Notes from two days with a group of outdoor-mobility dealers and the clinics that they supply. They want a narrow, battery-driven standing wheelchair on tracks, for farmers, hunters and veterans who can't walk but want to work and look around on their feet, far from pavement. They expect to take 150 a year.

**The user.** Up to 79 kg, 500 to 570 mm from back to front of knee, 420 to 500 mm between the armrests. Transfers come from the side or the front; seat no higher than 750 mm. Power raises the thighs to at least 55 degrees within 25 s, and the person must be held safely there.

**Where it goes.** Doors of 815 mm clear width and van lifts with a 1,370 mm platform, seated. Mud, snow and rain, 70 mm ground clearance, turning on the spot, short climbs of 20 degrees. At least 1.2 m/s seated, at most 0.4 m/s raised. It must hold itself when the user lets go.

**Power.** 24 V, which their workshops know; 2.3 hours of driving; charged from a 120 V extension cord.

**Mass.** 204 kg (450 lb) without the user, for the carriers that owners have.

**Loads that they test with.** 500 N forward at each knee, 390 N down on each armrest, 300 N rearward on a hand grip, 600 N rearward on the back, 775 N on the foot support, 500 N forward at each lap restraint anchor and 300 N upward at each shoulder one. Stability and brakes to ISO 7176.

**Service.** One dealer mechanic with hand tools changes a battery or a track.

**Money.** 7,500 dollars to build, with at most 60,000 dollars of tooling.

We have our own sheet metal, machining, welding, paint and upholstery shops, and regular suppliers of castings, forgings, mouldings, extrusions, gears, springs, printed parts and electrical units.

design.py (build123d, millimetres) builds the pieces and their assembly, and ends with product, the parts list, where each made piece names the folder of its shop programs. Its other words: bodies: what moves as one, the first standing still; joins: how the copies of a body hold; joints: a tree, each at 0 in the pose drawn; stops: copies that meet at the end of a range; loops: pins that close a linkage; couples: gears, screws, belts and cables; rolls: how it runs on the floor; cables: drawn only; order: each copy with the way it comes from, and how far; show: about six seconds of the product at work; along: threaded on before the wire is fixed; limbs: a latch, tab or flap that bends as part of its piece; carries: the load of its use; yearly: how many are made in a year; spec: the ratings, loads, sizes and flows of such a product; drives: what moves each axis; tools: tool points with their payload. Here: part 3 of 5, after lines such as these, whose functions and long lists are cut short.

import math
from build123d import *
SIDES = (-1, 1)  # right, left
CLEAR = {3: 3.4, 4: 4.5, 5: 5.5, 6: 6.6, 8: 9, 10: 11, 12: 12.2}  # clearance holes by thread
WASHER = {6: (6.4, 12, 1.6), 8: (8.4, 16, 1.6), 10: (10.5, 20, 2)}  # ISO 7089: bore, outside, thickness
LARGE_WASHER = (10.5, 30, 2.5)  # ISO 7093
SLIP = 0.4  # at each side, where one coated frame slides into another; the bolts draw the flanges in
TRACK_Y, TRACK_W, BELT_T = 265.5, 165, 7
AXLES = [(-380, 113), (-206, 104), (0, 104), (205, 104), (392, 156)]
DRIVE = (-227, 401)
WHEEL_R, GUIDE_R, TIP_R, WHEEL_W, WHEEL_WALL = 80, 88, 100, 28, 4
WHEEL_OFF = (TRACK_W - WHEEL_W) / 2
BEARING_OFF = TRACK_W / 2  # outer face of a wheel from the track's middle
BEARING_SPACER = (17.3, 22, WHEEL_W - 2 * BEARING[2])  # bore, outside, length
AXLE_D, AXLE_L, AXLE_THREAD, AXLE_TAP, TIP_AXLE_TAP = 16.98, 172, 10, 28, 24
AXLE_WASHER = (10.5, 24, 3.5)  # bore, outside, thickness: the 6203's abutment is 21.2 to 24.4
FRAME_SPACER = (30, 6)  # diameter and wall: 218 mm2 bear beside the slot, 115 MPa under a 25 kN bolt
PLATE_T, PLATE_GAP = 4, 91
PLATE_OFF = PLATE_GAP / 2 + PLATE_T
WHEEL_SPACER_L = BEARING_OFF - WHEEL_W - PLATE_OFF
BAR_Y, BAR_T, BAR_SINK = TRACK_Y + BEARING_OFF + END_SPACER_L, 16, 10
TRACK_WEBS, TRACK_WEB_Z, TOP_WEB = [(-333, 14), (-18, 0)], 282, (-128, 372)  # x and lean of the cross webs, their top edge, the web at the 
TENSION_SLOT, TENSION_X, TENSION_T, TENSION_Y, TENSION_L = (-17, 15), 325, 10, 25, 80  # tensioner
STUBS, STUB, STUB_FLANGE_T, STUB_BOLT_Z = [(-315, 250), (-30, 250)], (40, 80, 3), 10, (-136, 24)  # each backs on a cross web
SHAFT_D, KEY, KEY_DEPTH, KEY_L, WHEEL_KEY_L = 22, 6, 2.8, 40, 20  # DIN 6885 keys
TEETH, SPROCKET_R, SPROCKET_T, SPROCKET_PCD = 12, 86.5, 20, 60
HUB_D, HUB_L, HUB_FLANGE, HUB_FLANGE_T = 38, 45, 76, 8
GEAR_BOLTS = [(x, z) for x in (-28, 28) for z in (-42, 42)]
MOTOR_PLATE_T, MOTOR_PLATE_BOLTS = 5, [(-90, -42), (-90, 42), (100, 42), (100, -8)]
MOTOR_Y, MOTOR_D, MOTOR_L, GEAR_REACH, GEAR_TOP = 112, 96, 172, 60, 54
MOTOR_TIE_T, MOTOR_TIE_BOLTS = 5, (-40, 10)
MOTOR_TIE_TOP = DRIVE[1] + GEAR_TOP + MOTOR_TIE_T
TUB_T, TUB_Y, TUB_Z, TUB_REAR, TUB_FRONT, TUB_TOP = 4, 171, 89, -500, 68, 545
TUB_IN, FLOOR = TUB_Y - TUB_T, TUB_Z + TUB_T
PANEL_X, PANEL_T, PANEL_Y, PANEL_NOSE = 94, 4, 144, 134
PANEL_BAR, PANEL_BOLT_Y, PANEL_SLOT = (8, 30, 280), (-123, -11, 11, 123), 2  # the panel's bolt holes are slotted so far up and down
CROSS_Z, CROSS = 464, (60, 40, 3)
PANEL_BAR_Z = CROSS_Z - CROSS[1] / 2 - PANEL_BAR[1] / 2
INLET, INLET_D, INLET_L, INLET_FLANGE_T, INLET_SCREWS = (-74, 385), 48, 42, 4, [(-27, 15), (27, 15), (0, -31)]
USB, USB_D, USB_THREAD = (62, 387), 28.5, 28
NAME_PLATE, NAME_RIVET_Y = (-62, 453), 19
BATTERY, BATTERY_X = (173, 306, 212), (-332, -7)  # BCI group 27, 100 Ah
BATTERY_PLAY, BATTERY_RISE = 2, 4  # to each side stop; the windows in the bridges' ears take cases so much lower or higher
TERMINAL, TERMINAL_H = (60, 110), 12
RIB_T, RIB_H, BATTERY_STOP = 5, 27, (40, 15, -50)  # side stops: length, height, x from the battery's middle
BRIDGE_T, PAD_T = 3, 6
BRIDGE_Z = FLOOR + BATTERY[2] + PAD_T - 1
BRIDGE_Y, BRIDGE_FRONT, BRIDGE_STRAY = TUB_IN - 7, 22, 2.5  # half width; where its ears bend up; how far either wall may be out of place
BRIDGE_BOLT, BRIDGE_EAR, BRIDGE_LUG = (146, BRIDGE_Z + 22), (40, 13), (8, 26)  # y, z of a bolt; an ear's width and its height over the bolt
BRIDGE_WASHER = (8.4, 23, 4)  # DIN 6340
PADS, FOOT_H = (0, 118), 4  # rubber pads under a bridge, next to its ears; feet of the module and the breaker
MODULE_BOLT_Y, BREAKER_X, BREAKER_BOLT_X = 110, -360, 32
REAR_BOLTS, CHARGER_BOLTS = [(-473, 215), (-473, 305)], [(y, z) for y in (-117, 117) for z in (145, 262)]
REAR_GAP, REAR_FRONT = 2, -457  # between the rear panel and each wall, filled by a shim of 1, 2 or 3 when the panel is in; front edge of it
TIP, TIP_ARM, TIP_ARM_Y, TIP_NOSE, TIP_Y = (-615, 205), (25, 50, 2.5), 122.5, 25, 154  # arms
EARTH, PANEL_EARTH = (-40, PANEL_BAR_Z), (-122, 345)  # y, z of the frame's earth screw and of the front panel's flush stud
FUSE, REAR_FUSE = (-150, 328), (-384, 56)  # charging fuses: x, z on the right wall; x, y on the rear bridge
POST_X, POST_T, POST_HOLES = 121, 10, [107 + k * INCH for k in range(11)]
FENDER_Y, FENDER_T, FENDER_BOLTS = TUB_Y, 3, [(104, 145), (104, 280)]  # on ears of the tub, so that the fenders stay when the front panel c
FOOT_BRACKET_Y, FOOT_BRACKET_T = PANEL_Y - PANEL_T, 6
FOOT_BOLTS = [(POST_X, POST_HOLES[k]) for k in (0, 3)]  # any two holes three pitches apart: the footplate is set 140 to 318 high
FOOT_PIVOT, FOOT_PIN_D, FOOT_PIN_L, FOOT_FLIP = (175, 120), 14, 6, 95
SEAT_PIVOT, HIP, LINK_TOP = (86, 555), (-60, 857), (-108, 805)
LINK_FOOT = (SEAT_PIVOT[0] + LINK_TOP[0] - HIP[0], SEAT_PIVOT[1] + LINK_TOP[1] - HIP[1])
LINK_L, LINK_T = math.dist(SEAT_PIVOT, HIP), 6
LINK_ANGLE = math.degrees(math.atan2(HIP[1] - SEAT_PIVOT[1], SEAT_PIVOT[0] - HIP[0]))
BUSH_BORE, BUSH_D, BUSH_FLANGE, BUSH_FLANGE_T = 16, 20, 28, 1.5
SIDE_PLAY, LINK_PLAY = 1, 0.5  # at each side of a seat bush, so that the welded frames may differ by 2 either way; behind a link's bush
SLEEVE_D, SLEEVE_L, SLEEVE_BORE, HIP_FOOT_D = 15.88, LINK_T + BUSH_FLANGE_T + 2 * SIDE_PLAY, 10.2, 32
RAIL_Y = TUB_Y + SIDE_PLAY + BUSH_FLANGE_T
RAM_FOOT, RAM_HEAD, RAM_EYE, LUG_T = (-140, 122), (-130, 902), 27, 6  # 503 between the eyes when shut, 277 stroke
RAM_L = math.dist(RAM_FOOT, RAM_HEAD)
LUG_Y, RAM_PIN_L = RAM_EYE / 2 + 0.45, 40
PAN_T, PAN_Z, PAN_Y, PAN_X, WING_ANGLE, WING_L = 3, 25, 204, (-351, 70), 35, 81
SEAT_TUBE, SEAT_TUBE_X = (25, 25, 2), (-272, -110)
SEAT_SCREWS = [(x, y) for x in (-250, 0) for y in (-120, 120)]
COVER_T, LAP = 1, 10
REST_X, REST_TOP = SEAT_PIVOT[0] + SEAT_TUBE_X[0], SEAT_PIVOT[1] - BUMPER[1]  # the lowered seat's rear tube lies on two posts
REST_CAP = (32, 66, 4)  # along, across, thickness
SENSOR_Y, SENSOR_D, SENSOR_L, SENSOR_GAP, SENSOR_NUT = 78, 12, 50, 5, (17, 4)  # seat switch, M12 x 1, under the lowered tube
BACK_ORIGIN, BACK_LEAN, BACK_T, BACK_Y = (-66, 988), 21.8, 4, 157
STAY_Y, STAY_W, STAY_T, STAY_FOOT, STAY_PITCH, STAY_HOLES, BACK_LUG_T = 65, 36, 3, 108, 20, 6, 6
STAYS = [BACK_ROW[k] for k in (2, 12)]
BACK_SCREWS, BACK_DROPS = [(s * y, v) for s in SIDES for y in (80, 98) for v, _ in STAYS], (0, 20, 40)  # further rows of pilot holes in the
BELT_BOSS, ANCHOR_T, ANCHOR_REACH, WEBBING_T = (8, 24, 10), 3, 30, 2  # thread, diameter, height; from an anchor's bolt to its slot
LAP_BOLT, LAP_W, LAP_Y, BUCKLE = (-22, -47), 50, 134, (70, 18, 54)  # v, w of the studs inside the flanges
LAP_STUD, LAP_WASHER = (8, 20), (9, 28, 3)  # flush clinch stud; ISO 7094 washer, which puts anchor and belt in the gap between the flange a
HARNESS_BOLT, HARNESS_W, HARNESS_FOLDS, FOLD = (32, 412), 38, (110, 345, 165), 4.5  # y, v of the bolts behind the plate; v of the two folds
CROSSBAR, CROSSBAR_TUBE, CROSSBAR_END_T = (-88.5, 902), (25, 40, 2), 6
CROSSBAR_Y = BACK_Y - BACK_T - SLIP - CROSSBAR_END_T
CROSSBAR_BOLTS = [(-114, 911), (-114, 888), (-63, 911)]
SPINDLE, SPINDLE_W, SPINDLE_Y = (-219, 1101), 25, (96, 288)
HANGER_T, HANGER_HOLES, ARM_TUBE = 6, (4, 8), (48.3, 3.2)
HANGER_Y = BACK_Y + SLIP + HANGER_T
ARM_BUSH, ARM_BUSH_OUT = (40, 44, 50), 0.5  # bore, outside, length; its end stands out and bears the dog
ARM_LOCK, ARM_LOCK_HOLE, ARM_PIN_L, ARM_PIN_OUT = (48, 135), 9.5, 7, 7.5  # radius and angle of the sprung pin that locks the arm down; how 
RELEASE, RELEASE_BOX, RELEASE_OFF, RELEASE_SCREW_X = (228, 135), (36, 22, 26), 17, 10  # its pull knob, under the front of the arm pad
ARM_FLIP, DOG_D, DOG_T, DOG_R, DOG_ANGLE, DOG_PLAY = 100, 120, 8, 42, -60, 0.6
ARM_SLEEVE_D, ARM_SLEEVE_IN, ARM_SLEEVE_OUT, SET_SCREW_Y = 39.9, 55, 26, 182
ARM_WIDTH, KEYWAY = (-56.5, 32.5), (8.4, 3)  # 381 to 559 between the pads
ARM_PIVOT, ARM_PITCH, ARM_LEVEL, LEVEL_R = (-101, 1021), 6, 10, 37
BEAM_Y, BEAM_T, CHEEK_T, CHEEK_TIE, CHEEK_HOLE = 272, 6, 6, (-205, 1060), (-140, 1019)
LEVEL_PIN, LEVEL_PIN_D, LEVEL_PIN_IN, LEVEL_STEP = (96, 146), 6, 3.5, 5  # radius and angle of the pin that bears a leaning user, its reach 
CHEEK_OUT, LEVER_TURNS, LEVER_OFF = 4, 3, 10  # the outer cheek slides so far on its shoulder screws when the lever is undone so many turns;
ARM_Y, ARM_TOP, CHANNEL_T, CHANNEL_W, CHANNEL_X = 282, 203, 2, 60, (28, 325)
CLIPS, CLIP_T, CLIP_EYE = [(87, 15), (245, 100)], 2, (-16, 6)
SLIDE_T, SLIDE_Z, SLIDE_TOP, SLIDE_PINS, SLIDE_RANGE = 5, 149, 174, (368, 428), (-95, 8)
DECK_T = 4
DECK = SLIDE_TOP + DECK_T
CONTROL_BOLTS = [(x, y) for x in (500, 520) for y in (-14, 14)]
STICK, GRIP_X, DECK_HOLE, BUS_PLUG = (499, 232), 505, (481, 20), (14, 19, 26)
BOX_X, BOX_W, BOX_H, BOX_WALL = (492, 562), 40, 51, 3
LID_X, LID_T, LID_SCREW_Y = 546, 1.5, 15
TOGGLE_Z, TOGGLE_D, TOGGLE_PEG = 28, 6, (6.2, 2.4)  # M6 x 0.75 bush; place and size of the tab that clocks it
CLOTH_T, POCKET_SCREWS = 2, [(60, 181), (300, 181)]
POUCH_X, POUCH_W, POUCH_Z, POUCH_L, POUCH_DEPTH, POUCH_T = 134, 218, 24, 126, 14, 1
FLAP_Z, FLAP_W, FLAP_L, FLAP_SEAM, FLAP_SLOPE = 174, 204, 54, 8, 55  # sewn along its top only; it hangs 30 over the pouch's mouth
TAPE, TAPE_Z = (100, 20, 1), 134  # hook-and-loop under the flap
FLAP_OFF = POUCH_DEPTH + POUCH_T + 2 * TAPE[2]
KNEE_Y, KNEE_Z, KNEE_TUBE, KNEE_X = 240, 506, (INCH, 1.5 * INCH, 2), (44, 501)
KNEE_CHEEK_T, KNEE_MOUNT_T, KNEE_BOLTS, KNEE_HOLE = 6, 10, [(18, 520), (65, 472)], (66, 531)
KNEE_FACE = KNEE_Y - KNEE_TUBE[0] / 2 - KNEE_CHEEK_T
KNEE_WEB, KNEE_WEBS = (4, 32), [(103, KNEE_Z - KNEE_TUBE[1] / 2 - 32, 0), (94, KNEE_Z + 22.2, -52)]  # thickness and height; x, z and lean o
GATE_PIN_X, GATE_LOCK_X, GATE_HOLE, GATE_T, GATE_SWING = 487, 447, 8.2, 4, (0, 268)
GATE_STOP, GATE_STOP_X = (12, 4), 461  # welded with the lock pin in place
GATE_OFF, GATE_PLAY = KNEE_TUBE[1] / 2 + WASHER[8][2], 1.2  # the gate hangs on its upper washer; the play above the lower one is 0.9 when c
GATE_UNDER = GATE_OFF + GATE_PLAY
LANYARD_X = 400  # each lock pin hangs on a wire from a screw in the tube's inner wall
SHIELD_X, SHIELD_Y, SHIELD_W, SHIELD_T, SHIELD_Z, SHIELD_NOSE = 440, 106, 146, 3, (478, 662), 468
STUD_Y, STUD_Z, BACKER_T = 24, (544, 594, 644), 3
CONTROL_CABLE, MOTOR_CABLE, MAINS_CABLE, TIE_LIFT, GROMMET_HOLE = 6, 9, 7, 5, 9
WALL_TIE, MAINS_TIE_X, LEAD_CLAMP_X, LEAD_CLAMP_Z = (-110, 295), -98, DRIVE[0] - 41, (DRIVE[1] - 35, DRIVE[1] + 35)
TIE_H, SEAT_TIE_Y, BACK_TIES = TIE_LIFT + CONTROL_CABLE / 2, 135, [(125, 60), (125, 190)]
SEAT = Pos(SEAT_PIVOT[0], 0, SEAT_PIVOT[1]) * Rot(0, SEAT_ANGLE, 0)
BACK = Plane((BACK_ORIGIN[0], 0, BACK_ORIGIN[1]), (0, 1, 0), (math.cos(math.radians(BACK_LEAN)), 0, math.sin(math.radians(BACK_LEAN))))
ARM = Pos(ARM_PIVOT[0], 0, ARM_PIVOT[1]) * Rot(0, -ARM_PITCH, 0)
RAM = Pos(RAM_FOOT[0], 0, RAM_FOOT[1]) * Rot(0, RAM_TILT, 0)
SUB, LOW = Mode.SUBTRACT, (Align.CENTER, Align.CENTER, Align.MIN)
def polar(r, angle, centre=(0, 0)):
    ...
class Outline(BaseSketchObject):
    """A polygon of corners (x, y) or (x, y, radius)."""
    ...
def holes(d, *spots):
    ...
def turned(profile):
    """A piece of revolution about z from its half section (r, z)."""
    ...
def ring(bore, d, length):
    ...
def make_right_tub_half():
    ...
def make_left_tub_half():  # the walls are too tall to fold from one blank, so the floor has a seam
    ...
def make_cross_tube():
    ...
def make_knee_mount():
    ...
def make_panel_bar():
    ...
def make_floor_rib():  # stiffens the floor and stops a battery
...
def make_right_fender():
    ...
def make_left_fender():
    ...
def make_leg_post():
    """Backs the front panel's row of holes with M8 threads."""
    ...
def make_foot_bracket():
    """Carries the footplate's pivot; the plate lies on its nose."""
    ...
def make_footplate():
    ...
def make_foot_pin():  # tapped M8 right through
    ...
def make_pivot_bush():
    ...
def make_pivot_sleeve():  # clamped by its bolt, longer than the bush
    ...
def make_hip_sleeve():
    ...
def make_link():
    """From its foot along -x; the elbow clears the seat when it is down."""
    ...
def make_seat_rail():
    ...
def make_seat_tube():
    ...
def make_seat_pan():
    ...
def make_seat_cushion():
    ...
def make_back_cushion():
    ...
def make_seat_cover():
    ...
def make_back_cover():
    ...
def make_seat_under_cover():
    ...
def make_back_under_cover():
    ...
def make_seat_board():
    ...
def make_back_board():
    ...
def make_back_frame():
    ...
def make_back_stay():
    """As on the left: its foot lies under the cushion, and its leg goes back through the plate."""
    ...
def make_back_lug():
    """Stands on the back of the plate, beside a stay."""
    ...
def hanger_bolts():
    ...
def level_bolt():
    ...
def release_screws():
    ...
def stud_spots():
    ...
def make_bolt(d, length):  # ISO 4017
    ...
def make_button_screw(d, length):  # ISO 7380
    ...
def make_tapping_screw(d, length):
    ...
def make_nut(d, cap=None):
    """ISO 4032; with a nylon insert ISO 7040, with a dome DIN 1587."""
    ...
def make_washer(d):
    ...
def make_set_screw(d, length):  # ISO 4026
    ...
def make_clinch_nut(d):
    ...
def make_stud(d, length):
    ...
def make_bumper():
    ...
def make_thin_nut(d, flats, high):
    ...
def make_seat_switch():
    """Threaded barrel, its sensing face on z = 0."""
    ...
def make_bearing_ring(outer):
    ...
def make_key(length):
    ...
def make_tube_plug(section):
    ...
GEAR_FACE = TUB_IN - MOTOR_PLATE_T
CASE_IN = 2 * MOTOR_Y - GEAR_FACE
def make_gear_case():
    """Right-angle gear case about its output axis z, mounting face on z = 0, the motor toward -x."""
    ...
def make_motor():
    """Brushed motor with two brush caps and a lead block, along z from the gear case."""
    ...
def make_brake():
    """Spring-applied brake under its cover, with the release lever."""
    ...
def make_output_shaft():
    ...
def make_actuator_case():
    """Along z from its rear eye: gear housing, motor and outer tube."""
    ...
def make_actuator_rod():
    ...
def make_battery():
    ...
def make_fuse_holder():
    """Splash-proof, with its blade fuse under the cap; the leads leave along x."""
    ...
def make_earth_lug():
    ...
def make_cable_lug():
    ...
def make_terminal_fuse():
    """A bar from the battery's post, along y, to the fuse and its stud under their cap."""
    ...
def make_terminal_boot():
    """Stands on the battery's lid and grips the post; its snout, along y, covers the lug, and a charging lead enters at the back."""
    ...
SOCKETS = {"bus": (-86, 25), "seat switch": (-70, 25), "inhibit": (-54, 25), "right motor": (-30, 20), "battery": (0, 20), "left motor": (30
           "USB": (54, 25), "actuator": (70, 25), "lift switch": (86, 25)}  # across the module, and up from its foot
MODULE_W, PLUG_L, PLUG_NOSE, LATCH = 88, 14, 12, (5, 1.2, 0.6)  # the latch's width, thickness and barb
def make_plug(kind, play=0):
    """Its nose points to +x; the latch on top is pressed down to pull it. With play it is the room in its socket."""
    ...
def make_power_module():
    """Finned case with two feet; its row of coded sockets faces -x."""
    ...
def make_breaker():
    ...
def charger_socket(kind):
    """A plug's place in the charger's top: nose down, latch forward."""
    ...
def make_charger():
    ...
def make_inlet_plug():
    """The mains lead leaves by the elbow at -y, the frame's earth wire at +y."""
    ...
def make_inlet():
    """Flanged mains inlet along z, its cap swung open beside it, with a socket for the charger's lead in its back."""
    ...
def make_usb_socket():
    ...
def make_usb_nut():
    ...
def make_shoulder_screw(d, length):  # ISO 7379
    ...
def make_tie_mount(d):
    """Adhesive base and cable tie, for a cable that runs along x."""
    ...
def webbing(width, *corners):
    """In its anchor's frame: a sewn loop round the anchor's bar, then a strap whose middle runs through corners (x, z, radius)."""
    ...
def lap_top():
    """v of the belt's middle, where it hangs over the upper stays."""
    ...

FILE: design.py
def make_shoulder_strap():
    """Hangs from its anchor, folded in three under its keeper."""
    (low, high, end), z = [HARNESS_BOLT[1] - v for v in HARNESS_FOLDS], [ANCHOR_T / 2 - k * FOLD for k in range(3)]
    strap = webbing(HARNESS_W, (low, z[0], 2), (low, z[1], 2), (high, z[1], 2), (high, z[2], 2), (end, z[2]))
    with BuildPart() as p:
        add(strap)
        with Locations((end - 30, 0, z[1])):
            Box(20, HARNESS_W + 2, z[0] - z[2] + WEBBING_T + 1)
    return p.part


def make_strap_tongue():
    """Sewn to the strap's end at x = 0."""
    with BuildPart() as p:
        with BuildSketch():
            Outline([(0, -22, 3), (14, -22, 4), (20, -10, 3), (44, -10, 5), (44, 10, 5), (20, 10, 3), (14, 22, 4), (0, 22, 3)])
            with Locations((34, 0)):
                RectangleRounded(8, 10, 1, mode=SUB)
        extrude(amount=ANCHOR_T / 2, both=True)
    return p.part


def make_cable_clip():
    """P-clip for a 6 mm cable that runs along x."""
    with BuildPart() as p:
        with BuildSketch():
            Outline([(-7, 8, 3), (-7, -14), (7, -14), (7, 8, 3)])
            holes(CLEAR[6], (0, 0))
        extrude(amount=CLIP_T)
        with BuildSketch(Plane.YZ):
            with Locations(CLIP_EYE):
                Circle(5.5)
                Circle(3.6, mode=SUB)
        extrude(amount=7, both=True)
    return p.part


def make_joystick_pod():
    """In the arm's frame, standing on z = 0: stick base, and a rising nose with keys, display and charging socket."""
    rows = [(512, 30, 56, 60), (530, 32, 60, 64), (556, 42, 46, 70), (590, 55, 37, 76), (615, 62, 30, 72), (626, 65, 23, 62), (632, 66, 12, 42)]  # x, middle, height, width
    with BuildPart() as p:
        with BuildSketch(Plane.XZ):
            Outline([(470, 0), (527, 0), (545, 30), (528, 60, 6), (486, 54, 10), (470, 47, 4)])
        extrude(amount=33, both=True)
        fillet([e for e in p.edges() if abs(e.center().Y) > 32 and e.center().Z > 1], 3)
        for x, z, h, w in rows:
            with BuildSketch(Plane.YZ.offset(x)):
                with Locations((0, z)):
                    RectangleRounded(w, h, 0.4 * h if h < 40 else 16)
        loft()
        split(bisect_by=Plane.XY, keep=Keep.TOP)
        with Locations((STICK[0], 0, STICK[1] - DECK)):
            Sphere(12.05, mode=SUB)
            Cylinder(24, 30, align=LOW, mode=SUB)
        with Locations((572, 0, 31)):
            Cylinder(11, 26, rotation=(0, 115, 0), mode=SUB)
        with Locations(*[(612, s * 17, 48) for s in SIDES]):
            Cylinder(2.5, 12, mode=SUB)
        with Locations(Location((600, 0, 75), (0, -9, 0))):
            Box(30, 44, 3, mode=SUB)
        with Locations(*[(x, s * 14, z) for x, z in ((548, 63), (568, 67)) for s in SIDES]):
            Cylinder(6, 6)
        with Locations(*CONTROL_BOLTS):
            Cylinder(2.5, 12, align=LOW, mode=SUB)
        with Locations((DECK_HOLE[0], -DECK_HOLE[1])):  # M12 bus socket
            Cylinder(6, 10, align=LOW, mode=SUB)
    return p.part


def make_joystick():
    """Knob and pleated boot on their ball."""
    with BuildPart() as p:
        Sphere(12)
        add(turned([(0, 0), (8, 0), (9, 9), (17, 12, 1), (14, 15), (21, 18, 1), (9, 26, 6), (7, 54, 3), (0, 54)]))
    return p.part


def make_grip():
    return turned([(0, 121), (16.5, 121, 4), (14.5, 19, 2), (19, 16, 1.5), (19, 10, 1.5), (13, 7), (13, 0), (5, 0), (5, -15), (0, -15)])


def make_toggle():
    """Its body lies behind z = 0, the inside of the wall; the lever throws along x."""
    with BuildPart() as p:
        add(turned([(0, 0), (TOGGLE_D / 2, 0), (TOGGLE_D / 2, 9), (1.3, 9), (2, 20, 1.5), (0, 20)]))
        with Locations((0, 0, -5)):
            Box(13, 8, 10)
        with Locations((-TOGGLE_PEG[0], 0, -1)):
            Cylinder(TOGGLE_PEG[1] / 2 - 0.1, BOX_WALL, align=LOW)
        with Locations(*[(x, 0, -12) for x in (-4.7, 0, 4.7)]):  # solder tags
            Box(0.8, 2, 4)
    return p.part


# ---------------------------------------------------------------- where the copies stand: right ones first, then left

def facing(at, way, x=None):
    """A place whose z points that way."""
    return Location(Plane(at, x or ((1, 0, 0) if not way[0] else (0, 1, 0)), way))


def across(y, spots, way=1, on=Pos()):
    """At y to each side, on spots (x, z); z points outward, or inward for way -1."""
    return [on * facing((x, s * y, z), (0, s * way, 0)) for s in SIDES for x, z in spots]


def both(*ys, at=Pos()):
    return [Pos(0, s * y, 0) * at for s in SIDES for y in ys]


def on_axles(off, axles=AXLES):
    """Inner then outer, off from each track's middle, z pointing away from it."""
    return [facing((x, s * (TRACK_Y + k * off), z), (0, s * k, 0)) for s in SIDES for x, z in axles for k in (-1, 1)]


def on_drive(*steps):
    """On the drive shaft at (y, way), x along the key."""
    key = polar(1, track_stations()[0][2] + 4)
    return [facing((DRIVE[0], s * y, DRIVE[1]), (0, s * way, 0), (key[0], 0, key[1])) for s in SIDES for y, way in steps]


def on_knees(x, *zs, way=1, inward=False):
    return [facing((x, s * KNEE_Y, KNEE_Z + z), (0, 0, way), (0, -s, 0) if inward else None) for s in SIDES for z in zs]


def on_pockets(z, way, off=0):
    """Inner then outer face of each arm, z pointing away from the arm and y up or down."""
    return [ARM * facing((POUCH_X, s * (ARM_Y + k * (CHANNEL_W / 2 + CLOTH_T + off)), z), (0, s * k, 0), (-s * k * way, 0, 0)) for s in SIDES for k in (-1, 1)]


def on_bridges(x):
    """On the bridges' bolts, x out from an ear; z points toward that battery's panel."""
    return [at * facing((BRIDGE_FRONT + BRIDGE_T - x, s * BRIDGE_BOLT[0], BRIDGE_BOLT[1]), (-1, 0, 0)) for at in BATTERIES for s in SIDES]


def on_stays(y):
    """On the stays' bolts, z pointing outward."""
    return [Location(BACK) * facing((s * y, v, w), (s, 0, 0)) for s in SIDES for v, w in STAYS]


def on_lap_bolts(lift):
    """So far in from each flange, x pointing up the back."""
    return [Location(BACK) * facing((s * (BACK_Y - BACK_T - lift), *LAP_BOLT), (-s, 0, 0)) for s in SIDES]


def on_harness_bolts(lift):
    """So far behind the plate, x pointing down it."""
    return [Location(BACK) * facing((s * HARNESS_BOLT[0], HARNESS_BOLT[1], -BACK_T - lift), (0, 0, -1), (0, -1, 0)) for s in SIDES]


def at_xz(spot, y=0):
    return Pos(spot[0], y, spot[1])


PANEL_FACE, W6, W8, W10 = PANEL_X + PANEL_T, WASHER[6][2], WASHER[8][2], WASHER[10][2]
BATTERIES = [Pos(BATTERY_X[0], 0, 0), Pos(BATTERY_X[1], 0, 0) * Rot(0, 0, 180)]
MODULE = facing((PANEL_X - CROSS[0], 0, CROSS_Z), (-1, 0, 0), (0, 0, 1))  # sockets down, clear above the front battery's way
BRIDGE_TOP, POST_TOP = BRIDGE_Z + BRIDGE_T, FLOOR + BATTERY[2] + TERMINAL_H
# rear minus, rear plus, front minus, front plus; y points along the lead
POLES = [at * Pos(TERMINAL[0], s * TERMINAL[1], POST_TOP) * Rot(0, 0, -90 if s == way else 90 + 90 * s) for at, way in zip(BATTERIES, SIDES) for s in SIDES]
LINK_Y, INNER_Y, FLOOR_Y = BACK_Y + LINK_PLAY + BUSH_FLANGE_T, TRACK_Y - BEARING_OFF, BAR_Y + BAR_T - BAR_SINK
CHEEK_OFF, SLIDE_FACE, RELEASE_Y = BEAM_T / 2 + CHEEK_T, BEAM_Y + BEAM_T / 2 + SLIDE_T, BEAM_Y + BEAM_T / 2 + RELEASE_OFF
ARM_STOP, ARM_PIN, DOG_Y = polar(DOG_R, DOG_ANGLE, SPINDLE), polar(*ARM_LOCK, SPINDLE), HANGER_Y + SLEEVE_L / 2
PLATE_BOLTS = [(DRIVE[0] + x, DRIVE[1] + z) for x, z in MOTOR_PLATE_BOLTS]
CUSHION = SEAT * Pos(0, 0, PAN_Z + PAN_T) * Rot(0, 0, 90)
RIGHT_DECK, LEFT_DECK = [ARM * Pos(0, s * ARM_Y, DECK) for s in SIDES]
TENSION_HEAD = AXLES[-1][0] - FRAME_SPACER[0] / 2 - TENSION_L
HUBS = on_axles(WHEEL_OFF) + across(TIP_Y, [TIP])
BEARINGS = [at * Rot(turn, 0, 0) * Pos(0, 0, BEARING_SPACER[2] / 2) for at in HUBS for turn in (0, 180)]
# each pivot: spot, y of the plate's face that its sleeve stands on, way that the sleeve points, and the plate's thickness
PIVOTS = [(SEAT_PIVOT, TUB_Y, 1, TUB_T), (LINK_FOOT, TUB_IN, -1, TUB_T), (LINK_TOP, BACK_Y, 1, BACK_T), (ARM_STOP, HANGER_Y, 1, HANGER_T)]


def in_socket(kind):
    return [MODULE * Pos(-MODULE_W / 2, *SOCKETS[kind])]


def on_pivots(lift, pivots=PIVOTS, back=False):
    return [facing((x, s * (y + way * (-t if back else lift)), z), (0, s * way * (-1 if back else 1), 0)) for s in SIDES for (x, z), y, way, t in pivots]


PLACES = {
    "Right tub half": [Pos()],
    "Left tub half": [Pos()],
    "Cross tube": [Pos(PANEL_X - CROSS[0] / 2, 0, CROSS_Z)],
    "Knee mount": both(KNEE_FACE - KNEE_MOUNT_T / 2),
    "Panel bar": [Pos(PANEL_X, 0, PANEL_BAR_Z)],
    "Floor rib": [Pos(x, 0, FLOOR) for x in rib_places()],
    "Actuator lug": both(LUG_Y + LUG_T / 2),
    "Frame stub": [at_xz(q, s * (TUB_Y + STUB_FLANGE_T + TRACK_Y - PLATE_OFF) / 2) for s in SIDES for q in STUBS],
    "Stub flange": [at_xz(q, s * (TUB_Y + STUB_FLANGE_T / 2)) for s in SIDES for q in STUBS],
    "Frame washer": across(TUB_IN, stub_bolts(), -1),
    "Frame bolt": across(TUB_IN - W10, stub_bolts(), -1),
    "Inner track plate": both(TRACK_Y - PLATE_OFF + PLATE_T / 2),
    "Outer track plate": both(TRACK_Y + PLATE_OFF - PLATE_T / 2),
    "Track web": [Pos(x, s * TRACK_Y, TRACK_WEB_Z) * Rot(0, lean, 0) for s in SIDES for x, lean in TRACK_WEBS],
    "Top web": both(TRACK_Y, at=at_xz(TOP_WEB)),
    "Tension block": both(TRACK_Y, at=Pos(TENSION_X, 0, AXLES[-1][1])),
    "Tension screw": [facing((TENSION_HEAD, s * TRACK_Y + k * TENSION_Y, AXLES[-1][1]), (-1, 0, 0)) for s in SIDES for k in (-1, 1)],
    "Tension nut": [facing((TENSION_X, s * TRACK_Y + k * TENSION_Y, AXLES[-1][1]), (-1, 0, 0)) for s in SIDES for k in (-1, 1)],
    "Front panel": [Pos()],
    "Panel bolt": [facing((PANEL_FACE + W8, y, PANEL_BAR_Z), (1, 0, 0)) for y in PANEL_BOLT_Y],
    "Panel washer": [facing((PANEL_FACE, y, PANEL_BAR_Z), (1, 0, 0)) for y in PANEL_BOLT_Y],
    "Name plate": [Pos(PANEL_FACE, *NAME_PLATE)],
    "Name plate screw": [facing((PANEL_FACE + LID_T, NAME_PLATE[0] + s * NAME_RIVET_Y, NAME_PLATE[1]), (1, 0, 0)) for s in SIDES],
    "Mains inlet": [facing((PANEL_FACE, *INLET), (1, 0, 0))],
    "Inlet screw": [facing((PANEL_FACE + INLET_FLANGE_T, INLET[0] + y, INLET[1] + z), (1, 0, 0)) for y, z in INLET_SCREWS],
    "USB socket": [facing((PANEL_FACE, *USB), (1, 0, 0))],
    "USB nut": [facing((PANEL_X, *USB), (-1, 0, 0))],
    "Rear panel": [Pos()],
    "Rear shim": both(TUB_IN - REAR_GAP / 2),
    "Rear bolt": across(TUB_Y, REAR_BOLTS),
    "Rear nut": across(TUB_IN - REAR_GAP - PANEL_T, REAR_BOLTS, -1),
    "Charger": [Pos(TUB_REAR + PANEL_T, 0, 0)],
    "Charger screw": [facing((TUB_REAR, y, z), (-1, 0, 0)) for y, z in CHARGER_BOLTS],
    "Charger nut": [facing((TUB_REAR + PANEL_T + 3, y, z), (1, 0, 0)) for y, z in CHARGER_BOLTS],
    "Tip arm": both(TIP_ARM_Y, at=at_xz(TIP)),
    "Tip arm plug": both(TIP_ARM_Y, at=Pos(TIP[0] - TIP_NOSE, 0, TIP[1]) * Rot(0, 0, 180)),
    "Tip gusset": both(TIP_ARM_Y + 5.5, at=Pos(TUB_REAR, 0, TIP[1] + TIP_ARM[1] / 2)),
    "Tip axle": across(TIP_Y - WHEEL_W / 2, [TIP]),
    "Tip wheel": across(TIP_Y, [TIP]),
    "Tip washer": across(TIP_Y + WHEEL_W / 2, [TIP]),
    "Tip bolt": across(TIP_Y + WHEEL_W / 2 + AXLE_WASHER[2], [TIP]),
    "Battery stop": [at * Pos(BATTERY_STOP[2], s * ((BATTERY[1] + RIB_T) / 2 + BATTERY_PLAY), FLOOR) for at in BATTERIES for s in SIDES],
    "Bridge lug": [at * facing((BRIDGE_FRONT + 2 * BRIDGE_T + BRIDGE_LUG[0] / 2, s * TUB_IN, BRIDGE_BOLT[1]), (0, -s, 0)) for at in BATTERIES for s in SIDES],
    "Fuse holder": [*across(TUB_IN, [FUSE], -1)[:1], Pos(*REAR_FUSE, BRIDGE_TOP)],
    "Earth lug": [facing((PANEL_X - PANEL_BAR[0], *EARTH), (-1, 0, 0), (0, 0, -1)), facing((PANEL_X, *PANEL_EARTH), (-1, 0, 0), (0, 0, 1))],
    "Earth screw": [facing((PANEL_X - PANEL_BAR[0] - 1, *EARTH), (-1, 0, 0))],
    "Earth stud": [facing((PANEL_FACE, *PANEL_EARTH), (-1, 0, 0))],
    "Earth nut": [facing((PANEL_X - 1, *PANEL_EARTH), (-1, 0, 0))],
    "Battery": [at * Pos(0, 0, FLOOR) for at in BATTERIES],
    "Cable lug": POLES[:3],
    "Terminal fuse": POLES[3:],
    "Minus boot": [at * Pos(0, 0, -TERMINAL_H) for at in POLES[::2]],
    "Plus boot": [at * Pos(0, 0, -TERMINAL_H) for at in POLES[1::2]],
    "Terminal bolt": [at * Pos(TERMINAL[0], s * TERMINAL[1], POST_TOP + 2) for at in BATTERIES for s in SIDES],
    "Battery pad": [at * Pos(PADS[0], s * PADS[1], BRIDGE_Z - PAD_T) for at in BATTERIES for s in SIDES],
    "Battery bridge": BATTERIES,
    "Bridge washer": on_bridges(0),
    "Bridge bolt": on_bridges(BRIDGE_WASHER[2]),
    "Clinch nut": [BATTERIES[0] * facing((x, y, BRIDGE_Z), (0, 0, -1)) for x, y in bridge_nuts()],
    "Power module": [MODULE],
    "Plug": in_socket("battery"),
    "Right motor plug": in_socket("right motor"),
    "Left motor plug": in_socket("left motor"),
    "Bus plug": in_socket("bus"),
    "Seat switch plug": in_socket("seat switch"),
    "Inhibit plug": in_socket("inhibit"),
    "USB plug": in_socket("USB"),
    "Actuator plug": in_socket("actuator"),
    "Lift switch plug": in_socket("lift switch"),
    "Mains plug": [charger_socket("mains")],
    "Front bank plug": [charger_socket("front bank")],
    "Rear bank plug": [charger_socket("rear bank")],
    "Inlet plug": [Pos(PANEL_FACE - INLET_L, *INLET)],
    "Breaker": [Pos(BREAKER_X, 0, BRIDGE_TOP)],
    "Breaker screw": [BATTERIES[0] * Pos(x, y, BRIDGE_TOP + FOOT_H) for x, y in bridge_nuts()],
    "Module screw": [MODULE * Pos(0, s * MODULE_BOLT_Y, FOOT_H) for s in SIDES],
    # undercarriage
    "Track": both(TRACK_Y),
    "Axle": across(INNER_Y + AXLE_L / 2, AXLES),
    "Axle tube": across(TRACK_Y - PLATE_OFF - WHEEL_SPACER_L, AXLES[:-1]),
    "Frame spacer": across(TRACK_Y - (PLATE_GAP - SLIP) / 2, AXLES[-1:]),
    "Wheel spacer": on_axles(PLATE_OFF, AXLES[-1:]),
    "End spacer": across(BAR_Y, AXLES, -1),
    "Fender spacer": across(INNER_Y, AXLES[-1:], -1),
    "Road wheel": on_axles(WHEEL_OFF),
    "Bearing spacer": [at * Pos(0, 0, -BEARING_SPACER[2] / 2) for at in HUBS],
    "Bearing inner ring": BEARINGS,
    "Bearing outer ring": BEARINGS,
    "Right axle bar": [facing((0, -BAR_Y, 0), (0, -1, 0))],
    "Left axle bar": [facing((0, BAR_Y, 0), (0, 1, 0))],
    "Bar washer": across(FLOOR_Y, AXLES),
    "Bar bolt": across(FLOOR_Y + AXLE_WASHER[2], AXLES),
    "Axle washer": across(INNER_Y, AXLES[:-1], -1),
    "Fender washer": across(FENDER_Y, AXLES[-1:], -1),
    "Axle bolt": across(INNER_Y - AXLE_WASHER[2], AXLES[:-1], -1),
    "Fender bolt": across(FENDER_Y - LARGE_WASHER[2], AXLES[-1:], -1),
    # drives
    "Gear case": across(GEAR_FACE, [DRIVE]),
    "Motor": [facing((DRIVE[0] - GEAR_REACH, s * MOTOR_Y, DRIVE[1]), (-1, 0, 0), (0, -s, 0)) for s in SIDES],
    "Brake": [facing((DRIVE[0] - GEAR_REACH - MOTOR_L, s * MOTOR_Y, DRIVE[1]), (-1, 0, 0), (0, -s, 0)) for s in SIDES],
    "Output shaft": on_drive((GEAR_FACE, 1)),
    "Motor cable clamp": across(CASE_IN - 5, [(DRIVE[0] - 18, DRIVE[1])], -1),
    "Lead clamp": [facing((MAINS_TIE_X, -TUB_IN, INLET[1]), (0, 1, 0)), *[facing((LEAD_CLAMP_X, s * CASE_IN, LEAD_CLAMP_Z[k]), (0, -s, 0)) for s, k in ((-1, 0), (-1, 1), (1, 0))]],
    "Motor plate": both(TUB_IN - MOTOR_PLATE_T / 2, at=at_xz(DRIVE)),
    "Gear case bolt": across(TUB_IN, [(DRIVE[0] + x, DRIVE[1] + z) for x, z in GEAR_BOLTS]),
    "Motor plate bolt": across(TUB_Y, PLATE_BOLTS),
    "Motor tie": [Pos(DRIVE[0], 0, DRIVE[1] + GEAR_TOP)],
    "Motor tie bolt": [Pos(DRIVE[0] + x, s * MOTOR_Y, MOTOR_TIE_TOP) for s in SIDES for x in MOTOR_TIE_BOLTS],
    "Rest post": both(MOTOR_Y, at=Pos(REST_X, 0, MOTOR_TIE_TOP)),
    "Rest cap": [Pos(REST_X, s * MOTOR_Y, REST_TOP) * Rot(0, 0, 90 - 90 * s) for s in SIDES],
    "Seat switch": [Pos(REST_X, SENSOR_Y, SEAT_PIVOT[1] - SENSOR_GAP)],
    "Seat switch nut": [facing((REST_X, SENSOR_Y, z), (0, 0, way)) for z, way in ((REST_TOP - REST_CAP[2], -1), (REST_TOP, 1))],
    "Motor plate nut": across(GEAR_FACE, PLATE_BOLTS, -1),
    "Guide wheel": on_drive((TRACK_Y - WHEEL_OFF, -1), (TRACK_Y + WHEEL_OFF, 1)),
    "Wheel insert": on_drive((TRACK_Y - WHEEL_OFF, -1), (TRACK_Y + WHEEL_OFF, 1)),
    "Drive spacer": on_drive((TRACK_Y - HUB_L / 2, -1), (TRACK_Y + HUB_L / 2, 1)),
    "Key": on_drive((TRACK_Y, 1)),
    "Wheel key": on_drive((TRACK_Y - WHEEL_OFF, -1), (TRACK_Y + WHEEL_OFF, 1)),
    "Sprocket hub": on_drive((TRACK_Y, 1)),
    "Sprocket": on_drive((TRACK_Y, 1)),
    "Sprocket sleeve": [at * Pos(*q) for at in on_drive((TRACK_Y - SPROCKET_T / 2, 1)) for q in sprocket_bolts()],
    "Sprocket washer": [at * Pos(*q) for at in on_drive((TRACK_Y + SPROCKET_T / 2, 1)) for q in sprocket_bolts()],
    "Sprocket bolt": [at * Pos(*q, W8) for at in on_drive((TRACK_Y + SPROCKET_T / 2, 1)) for q in sprocket_bolts()],
    "Shaft washer": on_drive((TRACK_Y + TRACK_W / 2, 1)),
    "Shaft bolt": on_drive((TRACK_Y + TRACK_W / 2 + LARGE_WASHER[2], 1)),
    # leg rest
    "Right fender": [Pos()],
    "Left fender": [Pos()],
    "Leg post": both(PANEL_Y + POST_T / 2),
    "Fender nut": across(TUB_IN, FENDER_BOLTS, -1),
    "Post washer": across(FENDER_Y + FENDER_T, FENDER_BOLTS),
    "Post bolt": across(FENDER_Y + FENDER_T + W8, FENDER_BOLTS),
    "Foot bracket": both(FOOT_BRACKET_Y - FOOT_BRACKET_T / 2),
    "Foot washer": across(FOOT_BRACKET_Y - FOOT_BRACKET_T, FOOT_BOLTS, -1),
    "Foot bolt": across(FOOT_BRACKET_Y - FOOT_BRACKET_T - W8, FOOT_BOLTS, -1),
    "Footplate": [Pos()],
    "Foot pin": across(FOOT_BRACKET_Y, [FOOT_PIVOT]),
    "Foot pin screw": across(FOOT_BRACKET_Y - FOOT_BRACKET_T, [FOOT_PIVOT], -1),
    # lift
    "Actuator case": [RAM],
    "Actuator rod": [RAM * Pos(0, 0, RAM_L)],
    "Actuator bolt": [facing((x, -LUG_Y - LUG_T, z), (0, -1, 0)) for x, z in (RAM_FOOT, RAM_HEAD)],
    "Actuator nut": [facing((x, RAM_PIN_L - LUG_Y - LUG_T, z), (0, 1, 0)) for x, z in (RAM_FOOT, RAM_HEAD)],
    "Link": both(LINK_Y + LINK_T / 2, at=at_xz(LINK_FOOT) * Rot(0, LINK_ANGLE, 0)),
    "Link bush": on_pivots(LINK_PLAY, PIVOTS[1:3]),
    "Seat bush": across(TUB_Y + SIDE_PLAY, [SEAT_PIVOT, HIP]),
    "Pivot sleeve": on_pivots(0),
    "Pivot washer": on_pivots(SLEEVE_L),
    "Pivot bolt": on_pivots(SLEEVE_L + LARGE_WASHER[2]),
    "Pivot nut": on_pivots(0, back=True),
    "Hip sleeve": across(BACK_Y, [HIP]),
    "Hip washer": across(TUB_Y + SLEEVE_L, [HIP]),
    "Hip bolt": across(TUB_Y + SLEEVE_L + LARGE_WASHER[2], [HIP]),
    "Hip nut": across(CROSSBAR_Y, [HIP], -1),
    # seat
    "Seat rail": both(RAIL_Y + LINK_T / 2, at=SEAT),
    "Seat tube": [SEAT * Pos(x, 0, PAN_Z - SEAT_TUBE[1] / 2) for x in SEAT_TUBE_X],
    "Seat pan": [SEAT],
    "Seat bumper": both(MOTOR_Y, at=SEAT * Pos(SEAT_TUBE_X[0], 0, 0)),
    "Seat board": [CUSHION * Pos(0, 0, COVER_T)],
    "Seat cushion": [CUSHION],
    "Seat cover": [CUSHION],
    "Seat under cover": [CUSHION],
    "Seat screw": [SEAT * facing((x, y, PAN_Z), (0, 0, -1)) for x, y in SEAT_SCREWS],
    # back
    "Back frame": [Pos()],
    "Back board": [Location(BACK) * Pos(0, 0, COVER_T)],
    "Back cushion": [Location(BACK)],
    "Back cover": [Location(BACK)],
    "Back under cover": [Location(BACK)],
    "Back screw": [Location(BACK) * facing((y, v, -STAY_T), (0, 0, -1)) for y, v in BACK_SCREWS],
    "Back lug": [Location(BACK) * Pos(s * (STAY_Y - BACK_LUG_T / 2), v, 0) for s in SIDES for v, _ in STAYS],
    "Back stay": [Location(BACK) * Pos(0, v, 0) * Rot(0, 0, 90 - 90 * s) for s in SIDES for v, _ in STAYS],
    "Stay screw": on_stays(STAY_Y + STAY_T),
    "Belt boss": on_harness_bolts(0),
    "Lap stud": on_lap_bolts(-BACK_T),
    "Lap washer": on_lap_bolts(0),
    "Lap anchor": on_lap_bolts(LAP_WASHER[2]),
    "Lap belt": on_lap_bolts(LAP_WASHER[2]),
    "Lap nut": on_lap_bolts(LAP_WASHER[2] + ANCHOR_T),
    "Lap buckle": [Location(BACK) * Pos(0, lap_top(), LAP_BOLT[1])],
    "Harness anchor": on_harness_bolts(BELT_BOSS[2]),
    "Shoulder strap": on_harness_bolts(BELT_BOSS[2]),
    "Strap tongue": [at * Pos(HARNESS_BOLT[1] - HARNESS_FOLDS[2], 0, ANCHOR_T / 2 - 2 * FOLD) for at in on_harness_bolts(BELT_BOSS[2])],
    "Belt bolt": on_harness_bolts(BELT_BOSS[2] + ANCHOR_T),
    "Back clip": [Location(BACK) * facing((0, 0, -BACK_T), (0, 0, -1), (0, 1, 0))],
    "Back clip screw": [Location(BACK)],
    "Back clip nut": [Location(BACK) * facing((0, 0, -BACK_T - CLIP_T), (0, 0, -1))],
    "Crossbar tube": [at_xz(CROSSBAR)],
    "Crossbar end": both(CROSSBAR_Y + CROSSBAR_END_T / 2),
    "Clevis plate": both(LUG_Y + LUG_T / 2),
    "Crossbar bolt": across(BACK_Y, CROSSBAR_BOLTS),
    "Crossbar nut": across(CROSSBAR_Y, CROSSBAR_BOLTS, -1),
    "Arm hanger": both(HANGER_Y - HANGER_T / 2),
    "Arm tube": [facing((SPINDLE[0], -HANGER_Y, SPINDLE[1]), (0, 1, 0))],
    "Arm bush": across(HANGER_Y + ARM_BUSH_OUT, [SPINDLE]),
    "Hanger bolt": across(HANGER_Y, hanger_bolts()),
    "Hanger nut": across(BACK_Y - BACK_T, hanger_bolts(), -1),
    "Tie mount": [at for s in SIDES for at in (facing((PANEL_X - CROSS[0], s * SEAT_TIE_Y, CROSS_Z), (-1, 0, 0), (0, 0, 1)), *[SEAT * facing((x, s * SEAT_TIE_Y, 0), (0, 0, -1)) for x in SEAT_TUBE_X],
                                               *[Location(BACK) * facing((s * y, v, -BACK_T), (0, 0, -1), (0, 1, 0)) for y, v in BACK_TIES])]
                 + [facing((WALL_TIE[0], TUB_IN, WALL_TIE[1]), (0, -1, 0), (0, 0, 1))],
    # arms
    "Arm sleeve": [facing((SPINDLE[0], s * HANGER_Y, SPINDLE[1]), (0, s, 0), (0, 0, 1)) for s in SIDES],
    "Arm dog": both(DOG_Y, at=at_xz(SPINDLE)),
    "Arm pin": across(HANGER_Y, [ARM_PIN]),
    "Plunger housing": across(HANGER_Y, [ARM_PIN]),
    "Plunger nut": across(HANGER_Y - HANGER_T, [ARM_PIN], -1),
    "Width screw": both(SET_SCREW_Y, at=Pos(SPINDLE[0], 0, SPINDLE[1] + SPINDLE_W / 2 - KEYWAY[1] + 12)),
    "Arm spindle": [facing((SPINDLE[0], s * SPINDLE_Y[0], SPINDLE[1]), (0, s, 0), (0, 0, 1)) for s in SIDES],
    "Inner cheek": both(BEAM_Y - CHEEK_OFF + CHEEK_T / 2),
    "Arm cheek": both(BEAM_Y + CHEEK_OFF - CHEEK_T / 2),
    "Level pin": across(BEAM_Y + CHEEK_OFF, [polar(*LEVEL_PIN, ARM_PIVOT)], -1),

    "Cheek screw": across(BEAM_Y + CHEEK_OFF + CHEEK_OUT, [CHEEK_TIE]),
    "Level lever": [facing((ARM_PIVOT[0], s * (BEAM_Y + CHEEK_OFF), ARM_PIVOT[1]), (0, s, 0), (0, 0, 1)) for s in SIDES],
    "Level bolt": across(BEAM_Y + CHEEK_OFF + CHEEK_OUT, [level_bolt()]),
    "Level nut": across(BEAM_Y - CHEEK_OFF, [level_bolt()], -1),
    "Level lever nut": across(BEAM_Y - CHEEK_OFF, [ARM_PIVOT], -1),
    "Arm beam": both(BEAM_Y, at=ARM),
    "Arm channel": both(ARM_Y, at=ARM),
    "Arm pad": both(ARM_Y, at=ARM * Pos(0, 0, ARM_TOP)),
    "Cable clip": [ARM * facing((x, s * (BEAM_Y + BEAM_T / 2), z), (0, s, 0), (-2 * s, 0, -s)) for s in SIDES for x, z in CLIPS],
    "Clip screw": across(BEAM_Y + BEAM_T / 2 + CLIP_T, CLIPS, on=ARM),
    "Clip nut": across(BEAM_Y - BEAM_T / 2, CLIPS, -1, ARM),
    "Release housing": across(BEAM_Y + BEAM_T / 2, [RELEASE], on=ARM),
    "Release knob": [ARM * facing((RELEASE[0] + RELEASE_BOX[0] / 2, s * RELEASE_Y, RELEASE[1]), (1, 0, 0)) for s in SIDES],
    "Release screw": across(BEAM_Y - BEAM_T / 2, release_screws(), -1, ARM),
    "Pocket panel": both(*[ARM_Y + k * (CHANNEL_W + CLOTH_T) / 2 for k in (-1, 1)], at=ARM),
    "Pouch": on_pockets(POUCH_Z, 1),
    "Pouch flap": on_pockets(FLAP_Z, -1),
    "Hook tape": on_pockets(TAPE_Z, 1, POUCH_DEPTH + POUCH_T),
    "Loop tape": on_pockets(TAPE_Z, 1, FLAP_OFF - TAPE[2]),
    "Pocket screw": [ARM * facing((x, s * (ARM_Y + k * (CHANNEL_W / 2 + CLOTH_T)), z), (0, s * k, 0)) for s in SIDES for k in (-1, 1) for x, z in POCKET_SCREWS],
    "Slide bar": both(SLIDE_FACE - SLIDE_T / 2, at=ARM),
    "Control deck": both(ARM_Y, at=ARM * Pos(0, 0, SLIDE_TOP)),
    "Wrist pad": [RIGHT_DECK, LEFT_DECK],
    "Slide lever": [ARM * facing((SLIDE_PINS[1], s * SLIDE_FACE, SLIDE_Z), (0, s, 0), (-9, 0, -4)) for s in SIDES],
    "Slide screw": across(SLIDE_FACE, [(SLIDE_PINS[0], SLIDE_Z)], on=ARM),
    "Slide nut": across(BEAM_Y - BEAM_T / 2, [(SLIDE_PINS[0], SLIDE_Z)], -1, ARM),
    "Lever nut": across(BEAM_Y - BEAM_T / 2, [(SLIDE_PINS[1], SLIDE_Z)], -1, ARM),
    "Control screw": [at * facing((x, y, -DECK_T), (0, 0, -1)) for at in (RIGHT_DECK, LEFT_DECK) for x, y in CONTROL_BOLTS],
    "Joystick pod": [RIGHT_DECK],
    "Joystick": [RIGHT_DECK * Pos(STICK[0], 0, STICK[1] - DECK)],
    "Joystick plug": [RIGHT_DECK * Pos(DECK_HOLE[0], -DECK_HOLE[1], 0)],
    "Switch box": [LEFT_DECK],
    "Lift switch": [LEFT_DECK * facing((BOX_X[0] + BOX_WALL, 0, TOGGLE_Z), (-1, 0, 0), (0, 0, 1))],
    "Lift switch nut": [LEFT_DECK * facing((BOX_X[0], 0, TOGGLE_Z), (-1, 0, 0))],
    "Box lid": [LEFT_DECK * Pos(LID_X, 0, 0)],
    "Grommet": [LEFT_DECK * Pos(LID_X, 0, 0)],
    "Lid screw": [LEFT_DECK * facing((LID_X, s * LID_SCREW_Y, -LID_T), (0, 0, -1)) for s in SIDES],
    "Grip": [LEFT_DECK * Pos(GRIP_X, 0, BOX_H)],
    # knee unit
    "Knee tube": [Pos(0, s * KNEE_Y, KNEE_Z) * Rot(90 + 90 * s, 0, 0) for s in SIDES],
    "Knee cheek": both(*[KNEE_Y + k * (KNEE_TUBE[0] + KNEE_CHEEK_T) / 2 for k in (-1, 1)]),
    "Knee web": [Pos(x, s * KNEE_Y, z) * Rot(0, lean, 0) for s in SIDES for x, z, lean in KNEE_WEBS],
    "Knee spacer": across(KNEE_Y - KNEE_TUBE[0] / 2, KNEE_BOLTS),
    "Knee bolt": across(2 * KNEE_Y - KNEE_FACE, KNEE_BOLTS),
    "Knee tube plug": [Pos(x, s * KNEE_Y, KNEE_Z) * Rot(0, 0, turn) for s in SIDES for x, turn in zip(KNEE_X, (180, 0))],
    "Gate plate": [Pos(0, 0, KNEE_Z + z) * Rot(90 - 90 * s, 0, 0) for s in SIDES for z in (-GATE_UNDER - GATE_T / 2, GATE_OFF + GATE_T / 2)],
    "Gate stop": both(KNEE_Y - (KNEE_TUBE[0] + GATE_STOP[1]) / 2, at=Pos(GATE_STOP_X, 0, KNEE_Z - GATE_PLAY / 2)),
    "Gate washer": on_knees(GATE_PIN_X, -GATE_UNDER, GATE_OFF - W8),
    "Gate bolt washer": on_knees(GATE_PIN_X, GATE_OFF + GATE_T) + on_knees(GATE_PIN_X, -GATE_UNDER - GATE_T, way=-1),
    "Gate bolt": on_knees(GATE_PIN_X, GATE_OFF + GATE_T + W8),
    "Gate nut": on_knees(GATE_PIN_X, -GATE_UNDER - GATE_T - W8, way=-1),  # run up until it just touches
    "Lock pin": on_knees(GATE_LOCK_X, GATE_OFF + GATE_T, inward=True),
    "Lanyard eye": [facing((LANYARD_X, s * (KNEE_Y - KNEE_TUBE[0] / 2), KNEE_Z), (0, -s, 0), (-1, 0, 0)) for s in SIDES],
    "Lanyard screw": across(KNEE_Y - KNEE_TUBE[0] / 2 - 1, [(LANYARD_X, KNEE_Z)], -1),
    "Knee shield": both(SHIELD_Y),
    "Knee backer": both(SHIELD_Y, at=Pos(SHIELD_X, 0, 0)),
    "Knee pad": [facing((SHIELD_X - BACKER_T, s * SHIELD_Y, sum(STUD_Z[:2]) / 2), (-1, 0, 0), (0, -1, 0)) for s in SIDES],
    "Knee stud": [facing((SHIELD_X - BACKER_T, s * SHIELD_Y + y, z), (1, 0, 0)) for s in SIDES for y, z in stud_spots()],
    "Knee washer": [facing((SHIELD_X + SHIELD_T, s * SHIELD_Y + y, z), (1, 0, 0)) for s in SIDES for y, z in stud_spots()],
    "Knee nut": [facing((SHIELD_X + SHIELD_T + W6, s * SHIELD_Y + y, z), (1, 0, 0)) for s in SIDES for y, z in stud_spots()],
}


def placed(name, piece):
    return [at * piece for at in PLACES[name]]


if __name__ == "__main__":
    assembly = Compound(children=[
        *placed("Right tub half", make_right_tub_half()),  # Right tub half
        *placed("Left tub half", make_left_tub_half()),  # Left tub half
        *placed("Cross tube", make_cross_tube()),  # Cross tube
        *placed("Knee mount", make_knee_mount()),  # Knee mount
        *placed("Panel bar", make_panel_bar()),  # Panel bar
        *placed("Floor rib", make_floor_rib()),  # Floor rib
        *placed("Actuator lug", make_actuator_lug()),  # Actuator lug
        *placed("Frame stub", make_frame_stub()),  # Frame stub
        *placed("Stub flange", make_stub_flange()),  # Stub flange
        *placed("Frame washer", make_washer(10)),  # Frame washer
        *placed("Frame bolt", make_bolt(10, 16)),  # Frame bolt
        *placed("Inner track plate", make_inner_track_plate()),  # Inner track plate
        *placed("Outer track plate", make_outer_track_plate()),  # Outer track plate
        *placed("Track web", make_track_web()),  # Track web
        *placed("Top web", make_top_web()),  # Top web
        *placed("Tension block", make_tension_block()),  # Tension block
        *placed("Tension screw", make_set_screw(10, TENSION_L)),  # Tension screw
        *placed("Tension nut", make_nut(10)),  # Tension nut
        *placed("Front panel", make_front_panel()),  # Front panel
        *placed("Panel bolt", make_bolt(8, 16)),  # Panel bolt
        *placed("Panel washer", make_washer(8)),  # Panel washer
        *placed("Name plate", make_name_plate()),  # Name plate
        *placed("Name plate screw", make_button_screw(3, 5)),  # Name plate screw
        *placed("Mains inlet", make_inlet()),  # Mains inlet
        *placed("Inlet screw", make_button_screw(3, 8)),  # Inlet screw
        *placed("USB socket", make_usb_socket()),  # USB socket
        *placed("USB nut", make_usb_nut()),  # USB nut
        *placed("Rear panel", make_rear_panel()),  # Rear panel
        *placed("Rear shim", make_rear_shim()),  # Rear shim
        *placed("Rear bolt", make_bolt(8, 20)),  # Rear bolt
        *placed("Rear nut", make_clinch_nut(8)),  # Rear nut
        *placed("Charger", make_charger()),  # Charger
        *placed("Charger screw", make_button_screw(5, 16)),  # Charger screw
        *placed("Charger nut", make_nut(5, "nylon")),  # Charger nut
        *placed("Tip arm", make_tip_arm()),  # Tip arm
        *placed("Tip arm plug", make_tube_plug(TIP_ARM)),  # Tip arm plug
        *placed("Tip gusset", make_tip_gusset()),  # Tip gusset
        *placed("Tip axle", make_tip_axle()),  # Tip axle
        *placed("Tip wheel", make_tip_wheel()),  # Tip wheel
        *placed("Tip washer", make_axle_washer()),  # Tip washer
        *placed("Tip bolt", make_bolt(10, 20)),  # Tip bolt
        *placed("Battery stop", make_battery_stop()),  # Battery stop
        *placed("Bridge lug", make_bridge_lug()),  # Bridge lug
        *placed("Fuse holder", make_fuse_holder()),  # Fuse holder
        *placed("Earth lug", make_earth_lug()),  # Earth lug
        *placed("Earth screw", make_button_screw(5, 8)),  # Earth screw
        *placed("Earth stud", make_stud(5, 12)),  # Earth stud
        *placed("Earth nut", make_nut(5, "nylon")),  # Earth nut
        *placed("Battery", make_battery()),  # Battery
        *placed("Cable lug", make_cable_lug()),  # Cable lug
        *placed("Terminal fuse", make_terminal_fuse()),  # Terminal fuse
        *placed("Terminal bolt", make_bolt(8, 12)),  # Terminal bolt
        *placed("Minus boot", make_terminal_boot()),  # Minus boot
        *placed("Plus boot", make_terminal_boot()),  # Plus boot
        *placed("Battery pad", make_battery_pad()),  # Battery pad
        *placed("Battery bridge", make_battery_bridge()),  # Battery bridge
        *placed("Bridge washer", ring(*BRIDGE_WASHER)),  # Bridge washer
        *placed("Bridge bolt", make_bolt(8, 16)),  # Bridge bolt
        *placed("Clinch nut", make_clinch_nut(5)),  # Clinch nut
        *placed("Power module", make_power_module()),  # Power module
        *placed("Plug", make_plug("battery")),  # Plug
        *placed("Right motor plug", make_plug("right motor")),  # Right motor plug
        *placed("Left motor plug", make_plug("left motor")),  # Left motor plug
        *placed("Bus plug", make_plug("bus")),  # Bus plug
        *placed("Seat switch plug", make_plug("seat switch")),  # Seat switch plug
        *placed("Inhibit plug", make_plug("inhibit")),  # Inhibit plug
        *placed("USB plug", make_plug("USB")),  # USB plug
        *placed("Actuator plug", make_plug("actuator")),  # Actuator plug
        *placed("Lift switch plug", make_plug("lift switch")),  # Lift switch plug
        *placed("Mains plug", make_plug("mains")),  # Mains plug
        *placed("Front bank plug", make_plug("front bank")),  # Front bank plug
        *placed("Rear bank plug", make_plug("rear bank")),  # Rear bank plug
        *placed("Inlet plug", make_inlet_plug()),  # Inlet plug
        *placed("Breaker", make_breaker()),  # Breaker
        *placed("Breaker screw", make_button_screw(5, 10)),  # Breaker screw
        *placed("Module screw", make_button_screw(5, 10)),  # Module screw
        *placed("Track", make_track()),  # Track
        *placed("Axle", make_axle()),  # Axle
        *placed("Axle tube", make_axle_tube()),  # Axle tube
        *placed("Frame spacer", make_frame_spacer()),  # Frame spacer
        *placed("Wheel spacer", make_wheel_spacer()),  # Wheel spacer
        *placed("End spacer", make_end_spacer()),  # End spacer
        *placed("Fender spacer", make_fender_spacer()),  # Fender spacer
        *placed("Road wheel", make_road_wheel()),  # Road wheel
        *placed("Bearing spacer", make_bearing_spacer()),  # Bearing spacer
        *placed("Bearing inner ring", make_bearing_ring(False)),  # Bearing inner ring
        *placed("Bearing outer ring", make_bearing_ring(True)),  # Bearing outer ring
        *placed("Right axle bar", make_right_axle_bar()),  # Right axle bar
        *placed("Left axle bar", make_left_axle_bar()),  # Left axle bar
        *placed("Bar washer", make_axle_washer()),  # Bar washer
        *placed("Bar bolt", make_bolt(10, 30)),  # Bar bolt
        *placed("Axle washer", make_axle_washer()),  # Axle washer
        *placed("Axle bolt", make_bolt(10, 25)),  # Axle bolt
        *placed("Fender washer", ring(*LARGE_WASHER)),  # Fender washer
        *placed("Fender bolt", make_bolt(10, 35)),  # Fender bolt
        *placed("Gear case", make_gear_case()),  # Gear case
        *placed("Motor", make_motor()),  # Motor
        *placed("Brake", make_brake()),  # Brake
        *placed("Output shaft", make_output_shaft()),  # Output shaft
        *placed("Motor cable clamp", make_tie_mount(MOTOR_CABLE)),  # Motor cable clamp
        *placed("Lead clamp", make_tie_mount(MOTOR_CABLE)),  # Lead clamp
        *placed("Motor plate", make_motor_plate()),  # Motor plate
        *placed("Gear case bolt", make_bolt(8, 20)),  # Gear case bolt
        *placed("Motor plate bolt", make_bolt(8, 16)),  # Motor plate bolt
        *placed("Motor tie", make_motor_tie()),  # Motor tie
        *placed("Rest post", make_rest_post()),  # Rest post
        *placed("Rest cap", make_rest_cap()),  # Rest cap
        *placed("Seat switch", make_seat_switch()),  # Seat switch
        *placed("Seat switch nut", make_thin_nut(SENSOR_D, *SENSOR_NUT)),  # Seat switch nut
        *placed("Motor tie bolt", make_bolt(8, 20)),  # Motor tie bolt
        *placed("Motor plate nut", make_clinch_nut(8)),  # Motor plate nut
        *placed("Guide wheel", make_guide_wheel()),  # Guide wheel
        *placed("Wheel insert", make_wheel_insert()),  # Wheel insert
        *placed("Drive spacer", make_drive_spacer()),  # Drive spacer
        *placed("Key", make_key(KEY_L)),  # Key
        *placed("Wheel key", make_key(WHEEL_KEY_L)),  # Wheel key
        *placed("Sprocket hub", make_sprocket_hub()),  # Sprocket hub
        *placed("Sprocket", make_sprocket()),  # Sprocket
        *placed("Sprocket sleeve", make_sprocket_sleeve()),  # Sprocket sleeve
        *placed("Sprocket washer", make_washer(8)),  # Sprocket washer
        *placed("Sprocket bolt", make_bolt(8, 30)),  # Sprocket bolt
        *placed("Shaft washer", ring(*LARGE_WASHER)),  # Shaft washer
        *placed("Shaft bolt", make_bolt(10, 25)),  # Shaft bolt
        *placed("Right fender", make_right_fender()),  # Right fender
        *placed("Left fender", make_left_fender()),  # Left fender
        *placed("Leg post", make_leg_post()),  # Leg post
        *placed("Fender nut", make_clinch_nut(8)),  # Fender nut
        *placed("Post washer", make_washer(8)),  # Post washer
        *placed("Post bolt", make_bolt(8, 16)),  # Post bolt
        *placed("Foot bracket", make_foot_bracket()),  # Foot bracket
        *placed("Foot washer", make_washer(8)),  # Foot washer
        *placed("Foot bolt", make_bolt(8, 20)),  # Foot bolt
        *placed("Footplate", make_footplate()),  # Footplate
        *placed("Foot pin", make_foot_pin()),  # Foot pin
        *placed("Foot pin screw", make_button_screw(8, 16)),  # Foot pin screw
        *placed("Actuator case", make_actuator_case()),  # Actuator case
        *placed("Actuator rod", make_actuator_rod()),  # Actuator rod
        *placed("Actuator bolt", make_shoulder_screw(12, RAM_PIN_L)),  # Actuator bolt
        *placed("Actuator nut", make_nut(10, "nylon")),  # Actuator nut
        *placed("Link", make_link()),  # Link
        *placed("Link bush", make_pivot_bush()),  # Link bush
        *placed("Seat bush", make_pivot_bush()),  # Seat bush
        *placed("Pivot sleeve", make_pivot_sleeve()),  # Pivot sleeve
        *placed("Pivot washer", ring(*LARGE_WASHER)),  # Pivot washer
        *placed("Pivot bolt", make_bolt(10, 30)),  # Pivot bolt
        *placed("Pivot nut", make_nut(10, "nylon")),  # Pivot nut
        *placed("Hip sleeve", make_hip_sleeve()),  # Hip sleeve
        *placed("Hip washer", ring(*LARGE_WASHER)),  # Hip washer
        *placed("Hip bolt", make_bolt(10, 50)),  # Hip bolt
        *placed("Hip nut", make_nut(10, "nylon")),  # Hip nut
        *placed("Seat rail", make_seat_rail()),  # Seat rail
        *placed("Seat tube", make_seat_tube()),  # Seat tube
        *placed("Seat pan", make_seat_pan()),  # Seat pan
        *placed("Seat bumper", make_bumper()),  # Seat bumper
        *placed("Seat board", make_seat_board()),  # Seat board
        *placed("Seat cushion", make_seat_cushion()),  # Seat cushion
        *placed("Seat cover", make_seat_cover()),  # Seat cover
        *placed("Seat under cover", make_seat_under_cover()),  # Seat under cover
        *placed("Seat screw", make_tapping_screw(4.8, 16)),  # Seat screw
        *placed("Back frame", make_back_frame()),  # Back frame
        *placed("Back board", make_back_board()),  # Back board
        *placed("Back cushion", make_back_cushion()),  # Back cushion
        *placed("Back cover", make_back_cover()),  # Back cover
        *placed("Back under cover", make_back_under_cover()),  # Back under cover
        *placed("Back screw", make_tapping_screw(4.8, 16)),  # Back screw
        *placed("Back lug", make_back_lug()),  # Back lug
        *placed("Back stay", make_back_stay()),  # Back stay
